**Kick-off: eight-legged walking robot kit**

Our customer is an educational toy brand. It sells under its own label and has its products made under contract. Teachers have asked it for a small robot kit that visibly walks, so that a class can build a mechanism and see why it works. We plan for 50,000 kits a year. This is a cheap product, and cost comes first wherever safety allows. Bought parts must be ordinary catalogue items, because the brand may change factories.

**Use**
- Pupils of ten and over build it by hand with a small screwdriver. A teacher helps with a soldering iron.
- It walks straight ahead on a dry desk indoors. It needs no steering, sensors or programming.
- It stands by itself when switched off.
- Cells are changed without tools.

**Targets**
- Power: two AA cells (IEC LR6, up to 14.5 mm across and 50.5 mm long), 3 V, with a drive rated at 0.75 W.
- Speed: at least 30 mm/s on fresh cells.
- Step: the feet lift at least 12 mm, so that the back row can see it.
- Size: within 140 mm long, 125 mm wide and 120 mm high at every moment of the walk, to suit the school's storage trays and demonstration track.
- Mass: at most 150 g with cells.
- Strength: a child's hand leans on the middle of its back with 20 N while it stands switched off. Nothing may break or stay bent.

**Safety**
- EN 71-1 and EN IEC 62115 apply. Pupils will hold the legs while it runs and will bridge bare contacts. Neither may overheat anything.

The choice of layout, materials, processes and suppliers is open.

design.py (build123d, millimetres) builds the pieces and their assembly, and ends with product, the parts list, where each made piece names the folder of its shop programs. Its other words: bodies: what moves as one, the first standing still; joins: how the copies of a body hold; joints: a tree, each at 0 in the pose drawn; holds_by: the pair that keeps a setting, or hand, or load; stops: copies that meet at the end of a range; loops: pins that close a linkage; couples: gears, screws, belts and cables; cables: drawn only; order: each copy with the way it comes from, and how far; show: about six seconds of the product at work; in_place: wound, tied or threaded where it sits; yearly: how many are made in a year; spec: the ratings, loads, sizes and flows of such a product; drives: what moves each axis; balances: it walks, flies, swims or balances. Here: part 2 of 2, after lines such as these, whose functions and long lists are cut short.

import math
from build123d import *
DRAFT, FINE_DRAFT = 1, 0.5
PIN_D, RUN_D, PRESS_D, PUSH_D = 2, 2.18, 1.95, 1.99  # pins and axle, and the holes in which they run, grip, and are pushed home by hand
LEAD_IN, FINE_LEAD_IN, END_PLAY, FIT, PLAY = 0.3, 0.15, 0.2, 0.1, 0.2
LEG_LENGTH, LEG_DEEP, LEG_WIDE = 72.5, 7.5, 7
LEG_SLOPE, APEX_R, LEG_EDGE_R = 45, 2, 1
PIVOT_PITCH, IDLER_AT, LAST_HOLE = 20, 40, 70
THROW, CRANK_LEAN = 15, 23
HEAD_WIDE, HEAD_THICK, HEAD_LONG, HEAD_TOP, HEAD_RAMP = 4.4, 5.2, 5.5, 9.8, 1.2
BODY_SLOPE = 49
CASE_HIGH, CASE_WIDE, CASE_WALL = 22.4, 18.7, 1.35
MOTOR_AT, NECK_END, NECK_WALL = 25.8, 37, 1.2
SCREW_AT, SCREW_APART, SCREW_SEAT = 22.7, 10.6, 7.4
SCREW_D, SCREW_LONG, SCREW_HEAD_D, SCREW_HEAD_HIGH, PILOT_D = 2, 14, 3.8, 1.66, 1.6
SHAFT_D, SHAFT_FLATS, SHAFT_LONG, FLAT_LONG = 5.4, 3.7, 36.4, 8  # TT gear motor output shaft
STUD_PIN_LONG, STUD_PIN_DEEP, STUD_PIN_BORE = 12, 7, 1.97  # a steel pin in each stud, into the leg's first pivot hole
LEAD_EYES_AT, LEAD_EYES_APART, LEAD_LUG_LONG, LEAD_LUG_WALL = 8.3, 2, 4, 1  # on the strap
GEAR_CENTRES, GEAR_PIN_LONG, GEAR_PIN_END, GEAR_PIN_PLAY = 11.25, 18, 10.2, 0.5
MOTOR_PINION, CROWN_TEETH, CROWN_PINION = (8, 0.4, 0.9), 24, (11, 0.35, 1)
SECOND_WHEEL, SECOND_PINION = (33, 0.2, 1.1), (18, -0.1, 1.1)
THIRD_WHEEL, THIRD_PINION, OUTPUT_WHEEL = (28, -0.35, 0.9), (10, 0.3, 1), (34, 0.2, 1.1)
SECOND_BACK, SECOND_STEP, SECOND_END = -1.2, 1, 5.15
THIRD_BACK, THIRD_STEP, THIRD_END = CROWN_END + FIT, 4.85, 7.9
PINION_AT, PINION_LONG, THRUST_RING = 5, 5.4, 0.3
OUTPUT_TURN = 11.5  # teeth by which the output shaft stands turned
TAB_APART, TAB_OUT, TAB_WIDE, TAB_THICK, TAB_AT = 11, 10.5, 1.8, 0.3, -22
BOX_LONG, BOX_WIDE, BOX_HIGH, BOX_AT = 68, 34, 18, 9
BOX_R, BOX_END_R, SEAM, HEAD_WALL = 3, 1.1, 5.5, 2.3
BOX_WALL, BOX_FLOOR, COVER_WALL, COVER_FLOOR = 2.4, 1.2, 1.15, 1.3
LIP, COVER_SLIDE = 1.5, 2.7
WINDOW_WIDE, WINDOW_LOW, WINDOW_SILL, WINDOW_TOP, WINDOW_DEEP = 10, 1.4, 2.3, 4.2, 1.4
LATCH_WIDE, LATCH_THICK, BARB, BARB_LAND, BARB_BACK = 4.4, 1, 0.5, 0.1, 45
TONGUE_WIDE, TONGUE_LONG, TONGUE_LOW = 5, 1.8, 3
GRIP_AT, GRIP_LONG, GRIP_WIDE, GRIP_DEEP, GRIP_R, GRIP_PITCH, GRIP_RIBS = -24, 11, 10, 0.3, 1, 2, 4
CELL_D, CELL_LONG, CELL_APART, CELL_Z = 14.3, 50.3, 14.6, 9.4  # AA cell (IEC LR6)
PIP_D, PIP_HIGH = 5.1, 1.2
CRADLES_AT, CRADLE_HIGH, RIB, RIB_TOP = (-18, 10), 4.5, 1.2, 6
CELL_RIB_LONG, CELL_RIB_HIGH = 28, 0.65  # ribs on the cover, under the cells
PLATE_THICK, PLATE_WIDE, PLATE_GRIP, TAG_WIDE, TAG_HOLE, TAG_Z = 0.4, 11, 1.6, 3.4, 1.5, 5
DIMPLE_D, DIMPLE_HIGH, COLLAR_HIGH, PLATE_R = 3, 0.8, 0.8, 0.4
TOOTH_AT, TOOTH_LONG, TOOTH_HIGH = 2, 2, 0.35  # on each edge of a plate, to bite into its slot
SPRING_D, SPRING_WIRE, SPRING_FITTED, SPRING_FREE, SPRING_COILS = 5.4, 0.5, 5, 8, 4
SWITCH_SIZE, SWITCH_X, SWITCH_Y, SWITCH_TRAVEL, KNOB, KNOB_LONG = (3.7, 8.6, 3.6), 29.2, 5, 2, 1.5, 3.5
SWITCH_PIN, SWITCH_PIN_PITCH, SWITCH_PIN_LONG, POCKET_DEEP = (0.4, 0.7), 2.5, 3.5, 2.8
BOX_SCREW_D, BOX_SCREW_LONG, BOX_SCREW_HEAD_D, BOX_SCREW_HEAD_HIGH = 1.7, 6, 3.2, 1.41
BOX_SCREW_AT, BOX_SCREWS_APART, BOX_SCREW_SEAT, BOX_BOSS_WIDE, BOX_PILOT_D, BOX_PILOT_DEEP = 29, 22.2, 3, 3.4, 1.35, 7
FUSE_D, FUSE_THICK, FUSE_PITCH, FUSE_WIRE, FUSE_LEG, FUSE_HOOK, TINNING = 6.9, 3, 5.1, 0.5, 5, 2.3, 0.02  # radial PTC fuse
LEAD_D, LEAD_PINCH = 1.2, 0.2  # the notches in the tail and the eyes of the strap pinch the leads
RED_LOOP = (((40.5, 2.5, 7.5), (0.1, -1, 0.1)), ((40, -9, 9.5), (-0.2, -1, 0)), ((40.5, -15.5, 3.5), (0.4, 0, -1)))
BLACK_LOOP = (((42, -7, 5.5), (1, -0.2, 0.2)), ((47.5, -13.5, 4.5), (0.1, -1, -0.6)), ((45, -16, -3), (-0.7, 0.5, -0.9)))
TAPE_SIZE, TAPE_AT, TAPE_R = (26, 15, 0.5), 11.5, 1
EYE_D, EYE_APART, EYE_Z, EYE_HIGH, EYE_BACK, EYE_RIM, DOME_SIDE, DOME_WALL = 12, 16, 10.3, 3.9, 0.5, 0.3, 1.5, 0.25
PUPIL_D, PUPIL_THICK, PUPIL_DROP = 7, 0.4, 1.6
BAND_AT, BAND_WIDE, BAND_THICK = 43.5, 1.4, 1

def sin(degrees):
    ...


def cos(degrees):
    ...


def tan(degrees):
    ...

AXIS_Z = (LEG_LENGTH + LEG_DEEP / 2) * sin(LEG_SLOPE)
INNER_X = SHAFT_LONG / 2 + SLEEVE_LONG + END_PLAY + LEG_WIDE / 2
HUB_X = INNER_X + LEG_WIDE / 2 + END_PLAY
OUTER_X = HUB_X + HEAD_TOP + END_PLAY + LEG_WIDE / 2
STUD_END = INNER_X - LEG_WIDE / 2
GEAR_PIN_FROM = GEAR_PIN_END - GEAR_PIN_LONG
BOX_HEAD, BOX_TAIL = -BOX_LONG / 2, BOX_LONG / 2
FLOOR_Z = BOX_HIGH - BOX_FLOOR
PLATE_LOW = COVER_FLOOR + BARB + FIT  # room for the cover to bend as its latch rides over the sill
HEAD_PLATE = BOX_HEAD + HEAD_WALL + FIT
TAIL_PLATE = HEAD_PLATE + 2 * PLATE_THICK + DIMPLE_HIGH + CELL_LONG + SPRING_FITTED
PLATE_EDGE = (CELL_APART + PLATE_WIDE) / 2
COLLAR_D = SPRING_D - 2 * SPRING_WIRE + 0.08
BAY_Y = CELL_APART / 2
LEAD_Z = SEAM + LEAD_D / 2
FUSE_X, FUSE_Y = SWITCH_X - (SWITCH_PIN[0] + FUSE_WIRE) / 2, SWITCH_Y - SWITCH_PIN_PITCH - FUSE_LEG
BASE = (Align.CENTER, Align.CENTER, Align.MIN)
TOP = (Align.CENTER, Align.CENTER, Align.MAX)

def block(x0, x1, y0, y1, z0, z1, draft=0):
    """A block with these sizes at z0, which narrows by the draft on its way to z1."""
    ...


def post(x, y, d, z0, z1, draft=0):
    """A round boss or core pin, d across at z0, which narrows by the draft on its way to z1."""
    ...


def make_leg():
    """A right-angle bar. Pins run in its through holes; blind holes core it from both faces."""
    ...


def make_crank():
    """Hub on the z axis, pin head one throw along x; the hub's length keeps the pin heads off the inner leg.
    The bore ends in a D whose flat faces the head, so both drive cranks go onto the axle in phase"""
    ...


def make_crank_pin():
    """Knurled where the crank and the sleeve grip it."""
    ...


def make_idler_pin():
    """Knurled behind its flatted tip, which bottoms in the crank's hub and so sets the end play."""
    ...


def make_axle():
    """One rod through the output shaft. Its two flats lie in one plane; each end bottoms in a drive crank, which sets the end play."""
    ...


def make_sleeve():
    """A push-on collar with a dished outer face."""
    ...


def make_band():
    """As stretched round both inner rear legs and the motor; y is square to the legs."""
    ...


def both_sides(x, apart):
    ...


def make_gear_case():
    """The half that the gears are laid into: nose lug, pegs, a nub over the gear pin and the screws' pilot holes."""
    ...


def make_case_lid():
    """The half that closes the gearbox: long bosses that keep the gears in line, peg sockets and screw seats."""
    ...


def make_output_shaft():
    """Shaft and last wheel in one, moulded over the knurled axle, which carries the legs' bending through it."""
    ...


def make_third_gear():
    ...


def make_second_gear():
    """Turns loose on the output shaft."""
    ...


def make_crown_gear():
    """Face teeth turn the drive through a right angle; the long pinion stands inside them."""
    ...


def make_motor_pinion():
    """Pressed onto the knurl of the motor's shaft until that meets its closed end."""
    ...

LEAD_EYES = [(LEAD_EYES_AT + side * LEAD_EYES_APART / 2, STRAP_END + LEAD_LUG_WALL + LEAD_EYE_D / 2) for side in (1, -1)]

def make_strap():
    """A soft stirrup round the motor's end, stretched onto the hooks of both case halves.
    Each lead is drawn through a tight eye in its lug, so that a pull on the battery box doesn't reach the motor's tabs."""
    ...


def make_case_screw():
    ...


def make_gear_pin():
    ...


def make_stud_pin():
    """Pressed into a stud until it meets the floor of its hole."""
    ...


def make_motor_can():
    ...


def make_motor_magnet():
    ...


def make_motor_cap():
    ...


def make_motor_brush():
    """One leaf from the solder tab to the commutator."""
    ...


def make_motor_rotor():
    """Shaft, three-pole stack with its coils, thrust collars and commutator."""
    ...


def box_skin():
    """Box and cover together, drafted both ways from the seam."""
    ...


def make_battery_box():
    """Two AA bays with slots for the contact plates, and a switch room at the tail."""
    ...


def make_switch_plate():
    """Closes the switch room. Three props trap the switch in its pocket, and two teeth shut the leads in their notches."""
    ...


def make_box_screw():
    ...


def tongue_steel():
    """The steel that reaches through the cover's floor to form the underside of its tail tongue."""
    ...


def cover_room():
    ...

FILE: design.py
def make_battery_cover():
    """Slides toward the head until the tail tongue and the latch have entered the box. The barb slopes both ways, so a push on the box frees it."""
    start = BOX_HEAD + HEAD_WALL + FIT
    under, back = WINDOW_SILL + FIT, (BARB + FIT) / tan(BARB_BACK)
    barb = BOX_HEAD + WINDOW_DEEP - back
    with BuildPart() as cover:
        add(box_skin())
        add(block(start, BOX_LONG, -BOX_WIDE, BOX_WIDE, SEAM, -1, FINE_DRAFT), mode=Mode.INTERSECT)
        add(cover_room(), mode=Mode.SUBTRACT)
        with BuildSketch(Plane.XZ):
            Polygon((start + 0.1, COVER_FLOOR), (start + 3.5, COVER_FLOOR), (start + 1.2, under + LATCH_THICK), (BOX_HEAD + 0.1, under + LATCH_THICK),
                    (BOX_HEAD + 0.1, under), (barb - BARB_LAND, WINDOW_SILL - BARB), (barb, WINDOW_SILL - BARB), (barb + back, under), (start + 0.1, under), align=None)
        extrude(amount=LATCH_WIDE / 2, both=True)
        steel = tongue_steel().bounding_box()
        add(block(steel.min.X, BOX_TAIL - COVER_WALL / 2, steel.min.Y, steel.max.Y, TONGUE_LOW, TONGUE_LOW + LATCH_THICK))
        add(tongue_steel(), mode=Mode.SUBTRACT)
        with BuildSketch(Plane.XY.offset(COVER_FLOOR)):
            with GridLocations(0, CELL_APART, 1, 2):
                Rectangle(CELL_RIB_LONG, RIB)
        extrude(amount=CELL_RIB_HIGH, taper=DRAFT)
        with BuildSketch():
            with Locations((GRIP_AT + GRIP_LONG / 2, 0)):
                RectangleRounded(GRIP_LONG, GRIP_WIDE, GRIP_R)
        extrude(amount=GRIP_DEEP, taper=30, mode=Mode.SUBTRACT)
        with BuildSketch(Plane.XY.offset(GRIP_DEEP)):
            with Locations((GRIP_AT + GRIP_LONG / 2, 0)), GridLocations(GRIP_PITCH, 0, GRIP_RIBS, 1):
                Rectangle(GRIP_PITCH / 2, GRIP_WIDE - GRIP_PITCH)
        extrude(amount=FIT - GRIP_DEEP, taper=30)
    return cover.part


# Contact plates lie in their own flat: the cell's axis on x, +y toward the box's floor, the cell on +z.
PLATE_TOP, PLATE_FOOT, NOTCH_ROOT = FLOOR_Z - CELL_Z, PLATE_LOW - CELL_Z, RIB_TOP - RIB - CELL_Z
TAG_ROOT, TAG_HOLE_Y = RIB_TOP - CELL_Z, TAG_Z - CELL_Z


def toothed_edge(x):
    """A plate's edge up to its top; the tooth's long flank leads into the slot."""
    foot = PLATE_TOP - TOOTH_AT - TOOTH_LONG
    return [(x, foot - 1), (x + TOOTH_HIGH, foot), (x, foot + TOOTH_LONG), (x, PLATE_TOP)]


def tag_plate_outline():
    half, tag = PLATE_WIDE / 2, TAG_WIDE / 2
    right = [(tag, TAG_HOLE_Y - tag), (tag, TAG_ROOT), (half, TAG_ROOT), *toothed_edge(half)]
    return right + [(-x, y) for x, y in right[::-1]]


def bridge_plate_outline():
    notch = WINDOW_WIDE / 2
    right = [(notch, NOTCH_ROOT), (notch, PLATE_FOOT), (PLATE_EDGE, PLATE_FOOT), *toothed_edge(PLATE_EDGE)]
    return right + [(-x, y) for x, y in right[::-1]]


def contact_plate(outline, dimple_x=None, collar_x=None, tag=False):
    """A dimple meets a cell's plus pole; a collar carries the spring for a minus pole."""
    with BuildPart() as plate:
        with BuildSketch() as flat:
            Polygon(*outline, align=None)
            fillet(flat.vertices(), PLATE_R)
            if tag:
                with Locations((0, TAG_HOLE_Y)):
                    Circle(TAG_HOLE / 2, mode=Mode.SUBTRACT)
        extrude(amount=PLATE_THICK)
        if dimple_x is not None:
            foot = DIMPLE_D + 2 * DIMPLE_HIGH
            add(post(dimple_x, 0, foot, PLATE_THICK, PLATE_THICK + DIMPLE_HIGH, 45))
            add(post(dimple_x, 0, foot, 0, DIMPLE_HIGH, 45), mode=Mode.SUBTRACT)
        if collar_x is not None:
            add(post(collar_x, 0, COLLAR_D, PLATE_THICK, PLATE_THICK + COLLAR_HIGH))
            add(post(collar_x, 0, COLLAR_D - PLATE_THICK, 0, PLATE_THICK + COLLAR_HIGH), mode=Mode.SUBTRACT)
    return plate.part


def make_plus_plate():
    return contact_plate(tag_plate_outline(), dimple_x=0, tag=True)


def make_minus_plate():
    return contact_plate(tag_plate_outline(), collar_x=0, tag=True)


def make_bridge_plate():
    return contact_plate(bridge_plate_outline(), dimple_x=-CELL_APART / 2, collar_x=CELL_APART / 2)


def make_cell_spring():
    with BuildPart() as spring:
        Cylinder(SPRING_D / 2, SPRING_FITTED, align=BASE)
        Cylinder(SPRING_D / 2 - SPRING_WIRE, SPRING_FITTED, align=BASE, mode=Mode.SUBTRACT)
    return spring.part


def make_cell():
    with BuildPart() as cell:
        Cylinder(CELL_D / 2, CELL_LONG - PIP_HIGH, align=BASE)
        chamfer(cell.edges().filter_by(GeomType.CIRCLE), 0.4)
        Cylinder(PIP_D / 2, CELL_LONG, align=BASE)
    return cell.part


def make_switch():
    """Slide switch, its face on z = 0, with three pins below."""
    long, wide, high = SWITCH_SIZE
    with BuildPart() as switch:
        Box(long, wide, high, align=TOP)
        Box(KNOB + 0.1, KNOB + SWITCH_TRAVEL, 1, align=TOP, mode=Mode.SUBTRACT)
        with Locations((0, 0, -0.4)):
            Box(KNOB + 1.1, KNOB + SWITCH_TRAVEL + 2.1, 1.6, align=TOP, mode=Mode.SUBTRACT)
        with Locations((0, 0, -high)), GridLocations(0, SWITCH_PIN_PITCH, 1, 3):
            Box(*SWITCH_PIN, SWITCH_PIN_LONG, align=TOP)
    return switch.part


def make_switch_knob():
    with BuildPart() as knob:
        with Locations((0, 0, -0.45)):
            Box(KNOB + 1, KNOB + 2, 1.5, align=TOP)
            Box(KNOB, KNOB, KNOB_LONG + 0.45, align=BASE)
    return knob.part


def make_fuse():
    """A disc on the x axis; its legs leave it along y."""
    with BuildPart() as fuse:
        with BuildSketch(Plane.YZ):
            Circle(FUSE_D / 2)
        extrude(amount=FUSE_THICK / 2, both=True)
        fillet(fuse.edges().filter_by(GeomType.CIRCLE), 0.6)
        with BuildSketch(Plane.XZ):
            with GridLocations(0, FUSE_PITCH, 1, 2):
                Circle(FUSE_WIRE / 2 + TINNING)
        extrude(amount=-FUSE_D, mode=Mode.SUBTRACT)
    return fuse.part


def fuse_leg(*corners):
    with BuildPart() as leg:
        with BuildLine() as way:
            FilletPolyline(*corners, radius=FUSE_WIRE)
        with BuildSketch(Plane(corners[0], z_dir=(0, 1, 0))):
            Circle(FUSE_WIRE / 2 + TINNING)
        sweep(path=way.line)
    return leg.part


def make_fuse_pin_leg():
    """Bent to lie along the switch's first pin."""
    z = FUSE_PITCH / 2
    return fuse_leg((0, 0, z), (0, FUSE_LEG, z), (0, FUSE_LEG, z + FUSE_HOOK))


def make_fuse_tag_leg():
    """Bent to lie across the plus plate's tag."""
    tag, jog = TAIL_PLATE + FUSE_WIRE / 2 - FUSE_X, BAY_Y - TAG_WIDE / 2 - FUSE_Y
    return fuse_leg(*[(x, y, -FUSE_PITCH / 2) for x, y in ((0, 0), (0, jog), (tag, jog), (tag, jog + TAG_WIDE))])


def make_tape():
    with BuildPart() as tape:
        with BuildSketch():
            RectangleRounded(*TAPE_SIZE[:2], TAPE_R)
        extrude(amount=TAPE_SIZE[2])
    return tape.part


def make_eye_back():
    with BuildPart() as back:
        Cylinder(EYE_D / 2, EYE_BACK, align=BASE)
    return back.part


def make_eye_pupil():
    with BuildPart() as pupil:
        Cylinder(PUPIL_D / 2, PUPIL_THICK, align=BASE)
    return pupil.part


def make_eye_dome():
    """A clear drum with a domed top."""
    r, crown = EYE_D / 2 - EYE_RIM, EYE_HIGH - EYE_BACK - DOME_SIDE
    with BuildPart() as dome:
        with BuildSketch(Plane.XZ):
            with Locations((0, DOME_SIDE)):
                Ellipse(r, crown)
                Ellipse(r - DOME_WALL, crown - DOME_WALL, mode=Mode.SUBTRACT)
                Rectangle(r + 1, crown + 1, align=(Align.MIN, Align.MIN), mode=Mode.INTERSECT)
            with Locations((r, 0)):
                Rectangle(DOME_WALL, DOME_SIDE, align=(Align.MAX, Align.MIN))
        revolve(axis=Axis.Z)
    return dome.part


# ---------------------------------------------------------------- places

LEFT, RIGHT = 1, -1  # the robot's own sides; it walks toward -y
SIDES = (LEFT, RIGHT)
APEX = Vector(0, 0, AXIS_Z)
FRONT_ARM, REAR_ARM = Vector(0, -cos(LEG_SLOPE), -sin(LEG_SLOPE)), Vector(0, cos(LEG_SLOPE), -sin(LEG_SLOPE))
CRANK_WAY = Vector(0, -sin(CRANK_LEAN), cos(CRANK_LEAN))
REACH = CRANK_WAY * THROW
DOWN_BODY = Vector(0, cos(BODY_SLOPE), -sin(BODY_SLOPE))
DRIVEN = [(side, APEX) for side in SIDES]
IDLERS = [(side, APEX + arm * IDLER_AT) for side in SIDES for arm in (FRONT_ARM, REAR_ARM)]

GEARBOX = Location(Plane(APEX, x_dir=DOWN_BODY, z_dir=(1, 0, 0)))
OUTPUT = GEARBOX * Rot(0, 0, OUTPUT_TURN * 360 / OUTPUT_WHEEL[0])
AXLE = Location(Plane(APEX, x_dir=CRANK_WAY, z_dir=(1, 0, 0)))
STRAP = GEARBOX * Rot(0, 90, 0)
MOTOR = GEARBOX * Location(Plane((MOTOR_AT, 0, 0), x_dir=(0, 1, 0), z_dir=(-1, 0, 0)))
TAPE = GEARBOX * Location(Plane((TAPE_AT, CASE_HIGH / 2, 0), x_dir=(1, 0, 0), z_dir=(0, 1, 0)))
BOX = TAPE * Pos(BOX_AT - TAPE_AT, 0, TAPE_SIZE[2])
SWITCH = BOX * Pos(SWITCH_X, SWITCH_Y, FLOOR_Z)
FUSE = BOX * Pos(FUSE_X, FUSE_Y, TAG_Z + FUSE_PITCH / 2)
EYES = [BOX * Pos(BOX_HEAD, 0, SEAM) * Rot(0, FINE_DRAFT, 0) * Pos(0, side * EYE_APART / 2, EYE_Z - SEAM) * Rot(0, -90, 0) for side in SIDES]


def outward(side, point, x):
    """A place on a pivot's axis, x from the middle, with z pointing outward and x along the cranks."""
    return Location(Plane(point + Vector(side * x, 0, 0), x_dir=CRANK_WAY, z_dir=(side, 0, 0)))


def leg_place(side, point, x, turned=False):
    return Location(Plane(point + Vector(side * x, 0, 0), x_dir=FRONT_ARM if turned else REAR_ARM, z_dir=(1 if turned else -1, 0, 0)))


def in_bay(x, y, way):
    """A place on a cell's axis, with z the given way along the box and y toward its floor."""
    return BOX * Location(Plane((x, y, CELL_Z), x_dir=(0, way, 0), z_dir=(way, 0, 0)))


if __name__ == "__main__":
    leg, crank, sleeve, crank_pin, idler_pin, box_screw = make_leg(), make_crank(), make_sleeve(), make_crank_pin(), make_idler_pin(), make_box_screw()
    screw, stud_pin, magnet, brush, cell, spring = make_case_screw(), make_stud_pin(), make_motor_magnet(), make_motor_brush(), make_cell(), make_cell_spring()
    eye_back, eye_pupil, eye_dome = make_eye_back(), make_eye_pupil(), make_eye_dome()
    assembly = Compound(children=[
        GEARBOX * make_gear_case(),  # Gear case-1
        GEARBOX * Rot(180, 0, 0) * make_case_lid(),  # Case lid-1
        *[GEARBOX * Pos(x, y, -SCREW_SEAT) * Rot(180, 0, 0) * screw for x, y in both_sides(SCREW_AT, SCREW_APART)],  # Case screw
        GEARBOX * Pos(GEAR_CENTRES, 0, GEAR_PIN_FROM) * make_gear_pin(),  # Gear pin-1
        *[outward(side, APEX + REAR_ARM * PIVOT_PITCH, STUD_END - STUD_PIN_DEEP) * stud_pin for side in SIDES],  # Stud pin
        OUTPUT * make_output_shaft(),  # Output shaft-1
        GEARBOX * Pos(GEAR_CENTRES, 0, 0) * make_third_gear(),  # Third gear-1
        GEARBOX * make_second_gear(),  # Second gear-1
        GEARBOX * Pos(GEAR_CENTRES, 0, 0) * make_crown_gear(),  # Crown gear-1
        MOTOR * Pos(0, 0, PINION_AT) * make_motor_pinion(),  # Motor pinion-1
        MOTOR * make_motor_can(),  # Motor can-1
        MOTOR * make_motor_cap(),  # Motor cap-1
        *[MOTOR * Rot(0, 0, turn) * magnet for turn in (-45, 135)],  # Motor magnet
        *[MOTOR * Pos(0, 0, TAB_AT) * Rot(0, turn, 0) * brush for turn in (0, 180)],  # Motor brush
        MOTOR * make_motor_rotor(),  # Motor rotor-1
        STRAP * make_strap(),  # Motor strap-1
        AXLE * make_axle(),  # Axle-1
        *[outward(side, APEX, SHAFT_LONG / 2) * sleeve for side in SIDES],  # Sleeve
        *[leg_place(side, APEX, INNER_X) * leg for side in SIDES],  # Leg
        *[leg_place(side, APEX + REACH, OUTER_X, turned=side == RIGHT) * leg for side in SIDES],  # Leg
        Location(Plane(APEX + REAR_ARM * BAND_AT, x_dir=(-1, 0, 0), z_dir=REAR_ARM)) * make_band(),  # Rubber band-1
        *[outward(side, pivot, HUB_X) * crank for side, pivot in DRIVEN + IDLERS],  # Crank
        *[outward(side, pivot + REACH, HUB_X + HEAD_TOP - HEAD_THICK) * crank_pin for side, pivot in DRIVEN + IDLERS],  # Crank pin
        *[outward(side, pivot, INNER_X - LEG_WIDE / 2 - END_PLAY) * idler_pin for side, pivot in IDLERS],  # Idler pin
        *[outward(side, pivot + REACH, OUTER_X + LEG_WIDE / 2 + END_PLAY) * sleeve for side, pivot in DRIVEN + IDLERS],  # Sleeve
        TAPE * make_tape(),  # Tape pad-1
        BOX * make_battery_cover(),  # Battery cover-1
        BOX * make_battery_box(),  # Battery box-1
        in_bay(HEAD_PLATE, 0, 1) * make_bridge_plate(),  # Bridge plate-1
        in_bay(TAIL_PLATE, BAY_Y, -1) * make_plus_plate(),  # Plus plate-1
        in_bay(TAIL_PLATE, -BAY_Y, -1) * make_minus_plate(),  # Minus plate-1
        in_bay(HEAD_PLATE + PLATE_THICK, BAY_Y, 1) * spring,  # Cell spring-1
        in_bay(TAIL_PLATE - PLATE_THICK, -BAY_Y, -1) * spring,  # Cell spring-2
        in_bay(HEAD_PLATE + PLATE_THICK + SPRING_FITTED, BAY_Y, 1) * cell,  # Cell-1
        in_bay(TAIL_PLATE - PLATE_THICK - SPRING_FITTED, -BAY_Y, -1) * cell,  # Cell-2
        SWITCH * make_switch(),  # Switch-1
        SWITCH * Pos(0, SWITCH_TRAVEL / 2, 0) * make_switch_knob(),  # Switch knob-1
        FUSE * make_fuse(),  # Fuse-1
        FUSE * make_fuse_pin_leg(),  # Fuse pin leg-1
        FUSE * make_fuse_tag_leg(),  # Fuse tag leg-1
        BOX * make_switch_plate(),  # Switch plate-1
        *[BOX * Pos(x, y, BOX_SCREW_SEAT) * Rot(180, 0, 0) * box_screw for x, y in both_sides(BOX_SCREW_AT, BOX_SCREWS_APART)],  # Box screw
        *[eye * eye_back for eye in EYES],  # Eye back
        *[eye * Pos(-PUPIL_DROP, 0, EYE_BACK) * eye_pupil for eye in EYES],  # Eye pupil
        *[eye * Pos(0, 0, EYE_BACK) * eye_dome for eye in EYES],  # Eye dome
    ])


# ---------------------------------------------------------------- product

def spot(place, x=0, y=0, z=0):
    return list((place * Pos(x, y, z)).position)


def heading(place, x=0, y=0, z=0):
    return list((place * Pos(x, y, z)).position - place.position)


def pivot_at(side, point, x):
    return list(point + Vector(side * x, 0, 0))


def copies(name, *numbers):
    return [f"{name}-{n}" for n in numbers]


def made(folder, material, finish, **more):
    return {"folder": folder, "material": material, "finish": finish, **more}


def lead(finish, *points):
    return {"d": LEAD_D, "finish": finish, "through": [["frame", spot(place, *at), heading(place, *way)] for place, at, way in points]}


def through_eye(k):
    """Across the motor's end, through one eye of the strap."""
    return [(STRAP, (x, *LEAD_EYES[k]), (1, 0, 0)) for x in (-LEAD_LUG_LONG / 2, LEAD_LUG_LONG / 2)]


def notch_and_loop(y, loop):
    """Out through a notch of the box's tail, and round a spare loop that leads to the motor's far side."""
    notch = [((x, y, LEAD_Z), (1, 0, 0)) for x in (BOX_TAIL - BOX_WALL, BOX_TAIL + 1)]
    return [(BOX, at, way) for at, way in (*notch, *loop)]


def crank_steps(k, side):
    """A crank takes its pin aside, and is then pushed onto the axle or its idler pin."""
    return [{"group": f"crank {k}", "steps": [{"put": [f"Crank-{k}"]}, {"put": [f"Crank pin-{k}"], "from": [-side, 0, 0], "travel": 25}]},
            {"put": [f"@crank {k}"], "from": [side, 0, 0], "travel": 20}]


def inner_leg_steps(k, side, idlers):
    """An inner leg takes both idlers aside, and then slides onto the axle and its stud."""
    steps = [{"put": [f"Leg-{k}"]}]
    for n in idlers:
        steps += [{"put": [f"Idler pin-{n}"], "from": [-side, 0, 0], "travel": 20}, *crank_steps(n + 2, side)]
    return [{"group": f"inner leg {k}", "steps": steps}, {"put": [f"@inner leg {k}"], "from": [side, 0, 0], "travel": 25}]


ACROSS, ALONG_BODY = [1, 0, 0], list(DOWN_BODY)
OFF_BACK = heading(BOX, z=1)
PEAK_TORQUE, OUTPUT_RPM = 0.078, 100  # at 3 V: N m stalled, turns a minute unloaded
SIDE_NAMES = {LEFT: "left", RIGHT: "right"}
IDLER_NAMES = [f"{SIDE_NAMES[side]} {end} idler" for side in SIDES for end in ("front", "rear")]
MOTOR_NAME, SWITCH_NAME, EYE_NAME = "DC motor size 130, 3 V 0.75 W, 2.7 ohm, knurled shaft", "slide switch 8.6 x 3.7, 6 V 1 A", "googly eye 12 mm, self-adhesive"
FUSE_NAME, FUSE_PARTS = "resettable PTC fuse 6 V, 0.3 A hold, 0.6 A trip, 1.1 ohm", ["Fuse-1", "Fuse pin leg-1", "Fuse tag leg-1"]
MOTOR_PARTS = ["Motor can-1", "Motor cap-1", *copies("Motor magnet", 1, 2), *copies("Motor brush", 1, 2), "Motor rotor-1"]
YELLOW, WHITE, BLACK, STEEL = "#edc80c plastic", "#f1e9dc plastic", "#1b1b1d plastic", "cold-heading steel C10C"
PIN_Z = -SWITCH_SIZE[2] - SWITCH_PIN_LONG
TAB_Y, TAB_END = TAB_OUT - LEAD_D / 2, TAB_AT - TAB_WIDE / 2

product = {
    "name": "Eight-legged walking robot kit",
    "yearly": 50000,
    "pieces": {
        "Leg": made("leg", "ABS", "#ffbb08 plastic"),
        "Crank": made("crank", "acetal (POM)", WHITE),
        "Crank pin": made("crank_pin", STEEL, "nickel"),
        "Idler pin": made("idler_pin", STEEL, "nickel"),
        "Axle": made("axle", "bolt steel 23MnB4", "nickel"),
        "Sleeve": made("sleeve", "LDPE", "#ff7a1e plastic"),
        "Gear case": made("gear_case", "ABS", YELLOW),
        "Case lid": made("case_lid", "ABS", YELLOW),
        "Output shaft": made("output_shaft", "acetal (POM)", WHITE),
        "Third gear": made("third_gear", "acetal (POM)", WHITE),
        "Second gear": made("second_gear", "PA6", WHITE),
        "Crown gear": made("crown_gear", "acetal (POM)", WHITE),
        "Motor pinion": made("motor_pinion", "PA6", WHITE),
        "Motor strap": made("motor_strap", "TPU", "clear", flexible=True),
        "Battery box": made("battery_box", "ABS", BLACK),
        "Battery cover": made("battery_cover", "ABS", BLACK),
        "Switch plate": made("switch_plate", "ABS", BLACK),
        "Bridge plate": made("bridge_plate", "steel DC01", "nickel"),
        "Plus plate": made("plus_plate", "steel DC01", "nickel"),
        "Minus plate": made("minus_plate", "steel DC01", "nickel"),
        "Cell spring": made("cell_spring", "spring steel", "nickel"),
        "Tape pad": made("tape_pad", "foam", "white foam"),
        "Case screw": {"bought": f"TAPPING {SCREW_D}x{SCREW_LONG}"},
        "Box screw": {"bought": f"TAPPING {BOX_SCREW_D}x{BOX_SCREW_LONG}"},
        "Gear pin": {"bought": f"ISO2338 {PIN_D}x{GEAR_PIN_LONG}"},
        "Stud pin": {"bought": f"ISO2338 {PIN_D}x{STUD_PIN_LONG}"},
        "Cell": {"bought": "CELL AA", "grams": 23},
        "Motor can": {"bought": MOTOR_NAME, "material": "steel", "finish": "zinc steel", "grams": 6},
        "Motor cap": {"bought": MOTOR_NAME, "material": "PA6", "finish": "#ddd8c0 plastic", "grams": 0.9},
        "Motor magnet": {"bought": MOTOR_NAME, "material": "ferrite", "finish": "#3a3a3e plastic", "grams": 1.9},
        "Motor brush": {"bought": MOTOR_NAME, "material": "phosphor bronze", "finish": "brass", "grams": 0.06},
        "Motor rotor": {"bought": MOTOR_NAME, "material": "steel", "finish": "copper", "grams": 6.5},
        "Switch": {"bought": SWITCH_NAME, "material": "steel", "finish": "nickel", "grams": 0.3},
        "Switch knob": {"bought": SWITCH_NAME, "material": "acetal (POM)", "finish": BLACK, "grams": 0.03},
        "Fuse": {"bought": FUSE_NAME, "material": "epoxy", "finish": "#d9a520 plastic", "grams": 0.16},
        "Fuse pin leg": {"bought": FUSE_NAME, "material": "copper", "finish": "tin", "grams": 0.01},
        "Fuse tag leg": {"bought": FUSE_NAME, "material": "copper", "finish": "tin", "grams": 0.03},
        "Eye back": {"bought": EYE_NAME, "material": "PVC", "finish": "white plastic", "grams": 0.08},
        "Eye pupil": {"bought": EYE_NAME, "material": "PVC", "finish": "black plastic", "grams": 0.02},
        "Eye dome": {"bought": EYE_NAME, "material": "PVC", "finish": "clear", "grams": 0.05},
        "Rubber band": {"bought": "rubber band size 14, 51 flat x 1.6 x 1.1", "material": "rubber NR", "finish": "#dcbb7a rubber", "grams": 0.2},
    },
    "bodies": {
        "frame": ["Gear case-1"],  # with Leg-1 and Leg-2, each held by the axle and a stud
        "crankshaft": ["Output shaft-1", "Axle-1", *copies("Crank", 1, 2), *copies("Crank pin", 1, 2), *copies("Sleeve", 1, 2, 3, 4)],
        "left outer legs": ["Leg-3"],
        "right outer legs": ["Leg-4"],
        **{name: [f"Crank-{k + 2}", f"Crank pin-{k + 2}", f"Idler pin-{k}", f"Sleeve-{k + 4}"] for k, name in enumerate(IDLER_NAMES, 1)},
        "third gear": ["Third gear-1"],
        "second gear": ["Second gear-1"],
        "crown gear": ["Crown gear-1"],
        "rotor": ["Motor rotor-1", "Motor pinion-1"],
        "switch knob": ["Switch knob-1"],
    },
    "joins": [
        ["Motor pinion-1", "Motor rotor-1", "press"],
        *[[f"Stud pin-{k}", half, "press"] for k, half in enumerate(("Gear case-1", "Case lid-1"), 1)],
        *[["Motor strap-1", half, "snap"] for half in ("Gear case-1", "Case lid-1")],  # stretched over a hook
        ["Output shaft-1", "Axle-1", "overmould"],
        *[["Axle-1", f"{name}-{k}", "press"] for k in (1, 2) for name in ("Sleeve", "Crank")],
        *[[f"Crank pin-{k}", other, "press"] for k in range(1, 7) for other in (f"Crank-{k}", f"Sleeve-{k + 2}")],
        *[[f"Idler pin-{k}", f"Crank-{k + 2}", "press"] for k in range(1, 5)],
        *[["Rubber band-1", other, "tie"] for other in ("Leg-1", "Leg-2", "Motor can-1")],  # no knot, only its own stretch and friction
        *[["Tape pad-1", other, "glue"] for other in ("Gear case-1", "Case lid-1", "Battery cover-1")],  # by the tape's own adhesive
        ["Battery cover-1", "Battery box-1", "snap"],
        *[[f"{plate} plate-1", "Battery box-1", "press"] for plate in ("Bridge", "Plus", "Minus")],  # their teeth bite into the slots' ends
        *[[f"Cell spring-{k}", f"{plate} plate-1", "crimp"] for k, plate in enumerate(("Bridge", "Minus"), 1)],  # the collar is flared over the end coil, but drawn straight
        ["Fuse pin leg-1", "Switch-1", "solder"],
        ["Fuse tag leg-1", "Plus plate-1", "solder"],
        *[[eye, "Battery box-1", "glue"] for eye in copies("Eye back", 1, 2)],
    ],
    "joints": [
        {"name": "crank", "type": "hinge", "on": "frame", "moves": "crankshaft", "at": list(APEX), "axis": ACROSS},
        *[{"name": f"{name} apex", "type": "hinge", "on": "crankshaft", "moves": f"{name} outer legs", "at": pivot_at(side, APEX + REACH, OUTER_X), "axis": ACROSS}
          for side, name in SIDE_NAMES.items()],
        *[{"name": name, "type": "hinge", "on": "frame", "moves": name, "at": pivot_at(side, pivot, INNER_X), "axis": ACROSS}
          for name, (side, pivot) in zip(IDLER_NAMES, IDLERS)],
        {"name": "third gear", "type": "hinge", "on": "frame", "moves": "third gear", "at": spot(GEARBOX, GEAR_CENTRES, 0, THIRD_STEP), "axis": ACROSS},
        {"name": "second gear", "type": "hinge", "on": "frame", "moves": "second gear", "at": spot(GEARBOX, z=SECOND_STEP), "axis": ACROSS},
        {"name": "crown gear", "type": "hinge", "on": "frame", "moves": "crown gear", "at": spot(GEARBOX, GEAR_CENTRES), "axis": ACROSS},
        {"name": "rotor", "type": "hinge", "on": "frame", "moves": "rotor", "at": spot(MOTOR), "axis": ALONG_BODY},
        {"name": "switch", "type": "slide", "on": "frame", "moves": "switch knob", "at": spot(SWITCH), "axis": heading(BOX, y=-1),
         "range": [0, SWITCH_TRAVEL], "holds_by": ["Switch-1", "Switch knob-1"]},
    ],
    "stops": [{"joint": "switch", "at": at, "between": ["Switch knob-1", "Switch-1"]} for at in (0, SWITCH_TRAVEL)],
    "loops": [{"between": [f"{SIDE_NAMES[side]} outer legs", name], "at": pivot_at(side, pivot + REACH, OUTER_X), "axis": ACROSS}
              for name, (side, pivot) in zip(IDLER_NAMES, IDLERS)],
    "couples": [
        {"follows": "third gear", "drive": "crank", "ratio": -OUTPUT_WHEEL[0] / THIRD_PINION[0], "between": ["Third gear-1", "Output shaft-1"]},
        {"follows": "second gear", "drive": "third gear", "ratio": -THIRD_WHEEL[0] / SECOND_PINION[0], "between": ["Second gear-1", "Third gear-1"]},
        {"follows": "crown gear", "drive": "second gear", "ratio": -SECOND_WHEEL[0] / CROWN_PINION[0], "between": ["Crown gear-1", "Second gear-1"]},
        {"follows": "rotor", "drive": "crown gear", "ratio": CROWN_TEETH / MOTOR_PINION[0], "between": ["Motor pinion-1", "Crown gear-1"]},
    ],
    "drives": [{"joint": "crank", "by": ["Motor can-1", "Motor rotor-1"], "rated": PEAK_TORQUE / 2, "peak": PEAK_TORQUE, "speed": 6 * OUTPUT_RPM}],
    "balances": True,  # it walks; switched off, it stands on four feet
    # One rail: 3 V from two AA cells in series (joined by the bridge plate), 0.15 A idle, 0.22 A walking.
    # Plus plate -> fuse -> slide switch -> red lead -> motor -> black lead -> minus plate; 26 AWG, soldered. The switch is the only driver and the only stop.
    # Stalled, motor (2.7 ohm), fuse (1.1) and cells (0.3) pass 0.73 A: 2.75 mN m at the rotor, the peak torque at 60% through the gears.
    # That is under the switch's 1 A and over the fuse's 0.6 A, so jammed legs or bridged tabs open the fuse
    "cables": [
        lead("red plastic", (SWITCH, (0, 0, PIN_Z), (-0.5, 0.5, -0.8)), *notch_and_loop(BAY_Y, RED_LOOP), *through_eye(0),
             (GEARBOX, (54, 6, -8.5), (0.1, -1, -0.6)), (GEARBOX, (53, 0, -10), (-0.6, -1, -0.2)), (MOTOR, (-TAB_APART / 2, TAB_Y, TAB_END), (-0.7, -0.2, 1))),
        lead("black plastic", (BOX, (TAIL_PLATE - PLATE_THICK, -BAY_Y - TAG_HOLE, TAG_Z), (1, 0.3, 0)), *notch_and_loop(-BAY_Y, BLACK_LOOP), *through_eye(1),
             (GEARBOX, (52, 6.5, -6), (-0.2, -0.4, -1)), (MOTOR, (TAB_APART / 2, TAB_Y, TAB_END), (-0.2, 0.4, 1))),
    ],
    "order": [
        {"put": ["Gear case-1"]},
        {"put": ["Stud pin-1"], "from": [1, 0, 0], "travel": 15},  # both stud pins are pressed in at the factory
        {"group": "output", "steps": [{"put": ["Axle-1"]}, {"put": ["Output shaft-1"], "from": [1, 0, 0], "travel": 60}]},  # comes from the mould as one
        *[{"put": [name], "from": [-1, 0, 0], "travel": 70} for name in ("Gear pin-1", "@output", "Third gear-1", "Second gear-1")],
        {"group": "motor", "steps": [{"put": MOTOR_PARTS}, {"put": ["Motor pinion-1"], "from": list(-DOWN_BODY), "travel": 10}]},
        {"put": ["@motor"], "from": [-1, 0, 0], "travel": 40},
        {"group": "lid", "steps": [{"put": ["Case lid-1"]}, {"put": ["Stud pin-2"], "from": [-1, 0, 0], "travel": 15}]},
        *[{"put": names, "from": [-1, 0, 0], "travel": 50} for names in (["Crown gear-1"], ["@lid"], copies("Case screw", 1, 2))],
        {"put": ["Motor strap-1"], "from": ALONG_BODY, "travel": 30},
        *[{"put": [f"Sleeve-{k}"], "from": [side, 0, 0], "travel": 40} for k, side in enumerate(SIDES, 1)],
        *inner_leg_steps(1, LEFT, (1, 2)),
        *inner_leg_steps(2, RIGHT, (3, 4)),
        {"put": ["Rubber band-1"], "in_place": "wound"},  # stretched on over the rear feet, a strand on each side of the motor
        *crank_steps(1, LEFT),
        *crank_steps(2, RIGHT),
        *[{"put": [f"Leg-{k}"], "from": [side, 0, 0], "travel": 25} for k, side in enumerate(SIDES, 3)],
        *[{"put": [f"Sleeve-{k}"], "from": [side, 0, 0], "travel": 15} for k, (side, _) in enumerate(DRIVEN + IDLERS, 3)],
        {"put": ["Tape pad-1"], "from": OFF_BACK, "travel": 20},
        {"group": "battery box", "steps": [
            {"put": ["Battery box-1"]},
            {"put": ["Plus plate-1"], "from": heading(BOX, z=-1), "travel": 25},
            {"group": "bridge", "steps": [{"put": ["Bridge plate-1"]}, {"put": ["Cell spring-1"], "from": ALONG_BODY, "travel": 10}]},
            {"put": ["@bridge"], "from": heading(BOX, z=-1), "travel": 25},
            {"group": "minus", "steps": [{"put": ["Minus plate-1"]}, {"put": ["Cell spring-2"], "from": list(-DOWN_BODY), "travel": 10}]},
            {"put": ["@minus"], "from": heading(BOX, z=-1), "travel": 25},
            # Fuse and red lead are soldered to the switch on the bench; in the box only the two tags are left, at its open rim.
            {"group": "harness", "steps": [{"put": ["Switch-1", "Switch knob-1"]}, {"put": FUSE_PARTS, "from": heading(BOX, z=-1), "travel": 10}]},
            *[{"put": names, "from": heading(BOX, z=-1), "travel": 25} for names in (["@harness"], ["Switch plate-1"], copies("Box screw", 1, 2), ["Cell-1"], ["Cell-2"])],
            {"put": ["Battery cover-1"], "path": [heading(BOX, x=COVER_SLIDE), heading(BOX, z=-15)]},
        ]},
        {"put": ["@battery box"], "from": OFF_BACK, "travel": 30},
        *[{"put": [f"Eye back-{k}", f"Eye pupil-{k}", f"Eye dome-{k}"], "from": list(-DOWN_BODY), "travel": 15} for k in (1, 2)],
    ],
    "show": [{"move": {"switch": SWITCH_TRAVEL}, "seconds": 0.5}, {"move": {"crank": 2160}, "seconds": 5, "steady": True}, {"move": {"switch": 0}, "seconds": 0.5}],
    "spec": {"grams": 130,
             "volts": 3, "watts": 0.75,
             "loads": [{"joint": "crank", "newton_metres": PEAK_TORQUE}, {"on": "Battery box-1", "newtons": 20, "way": [0, 0, -1]}]},  # stalled; leant on by a child's hand
}
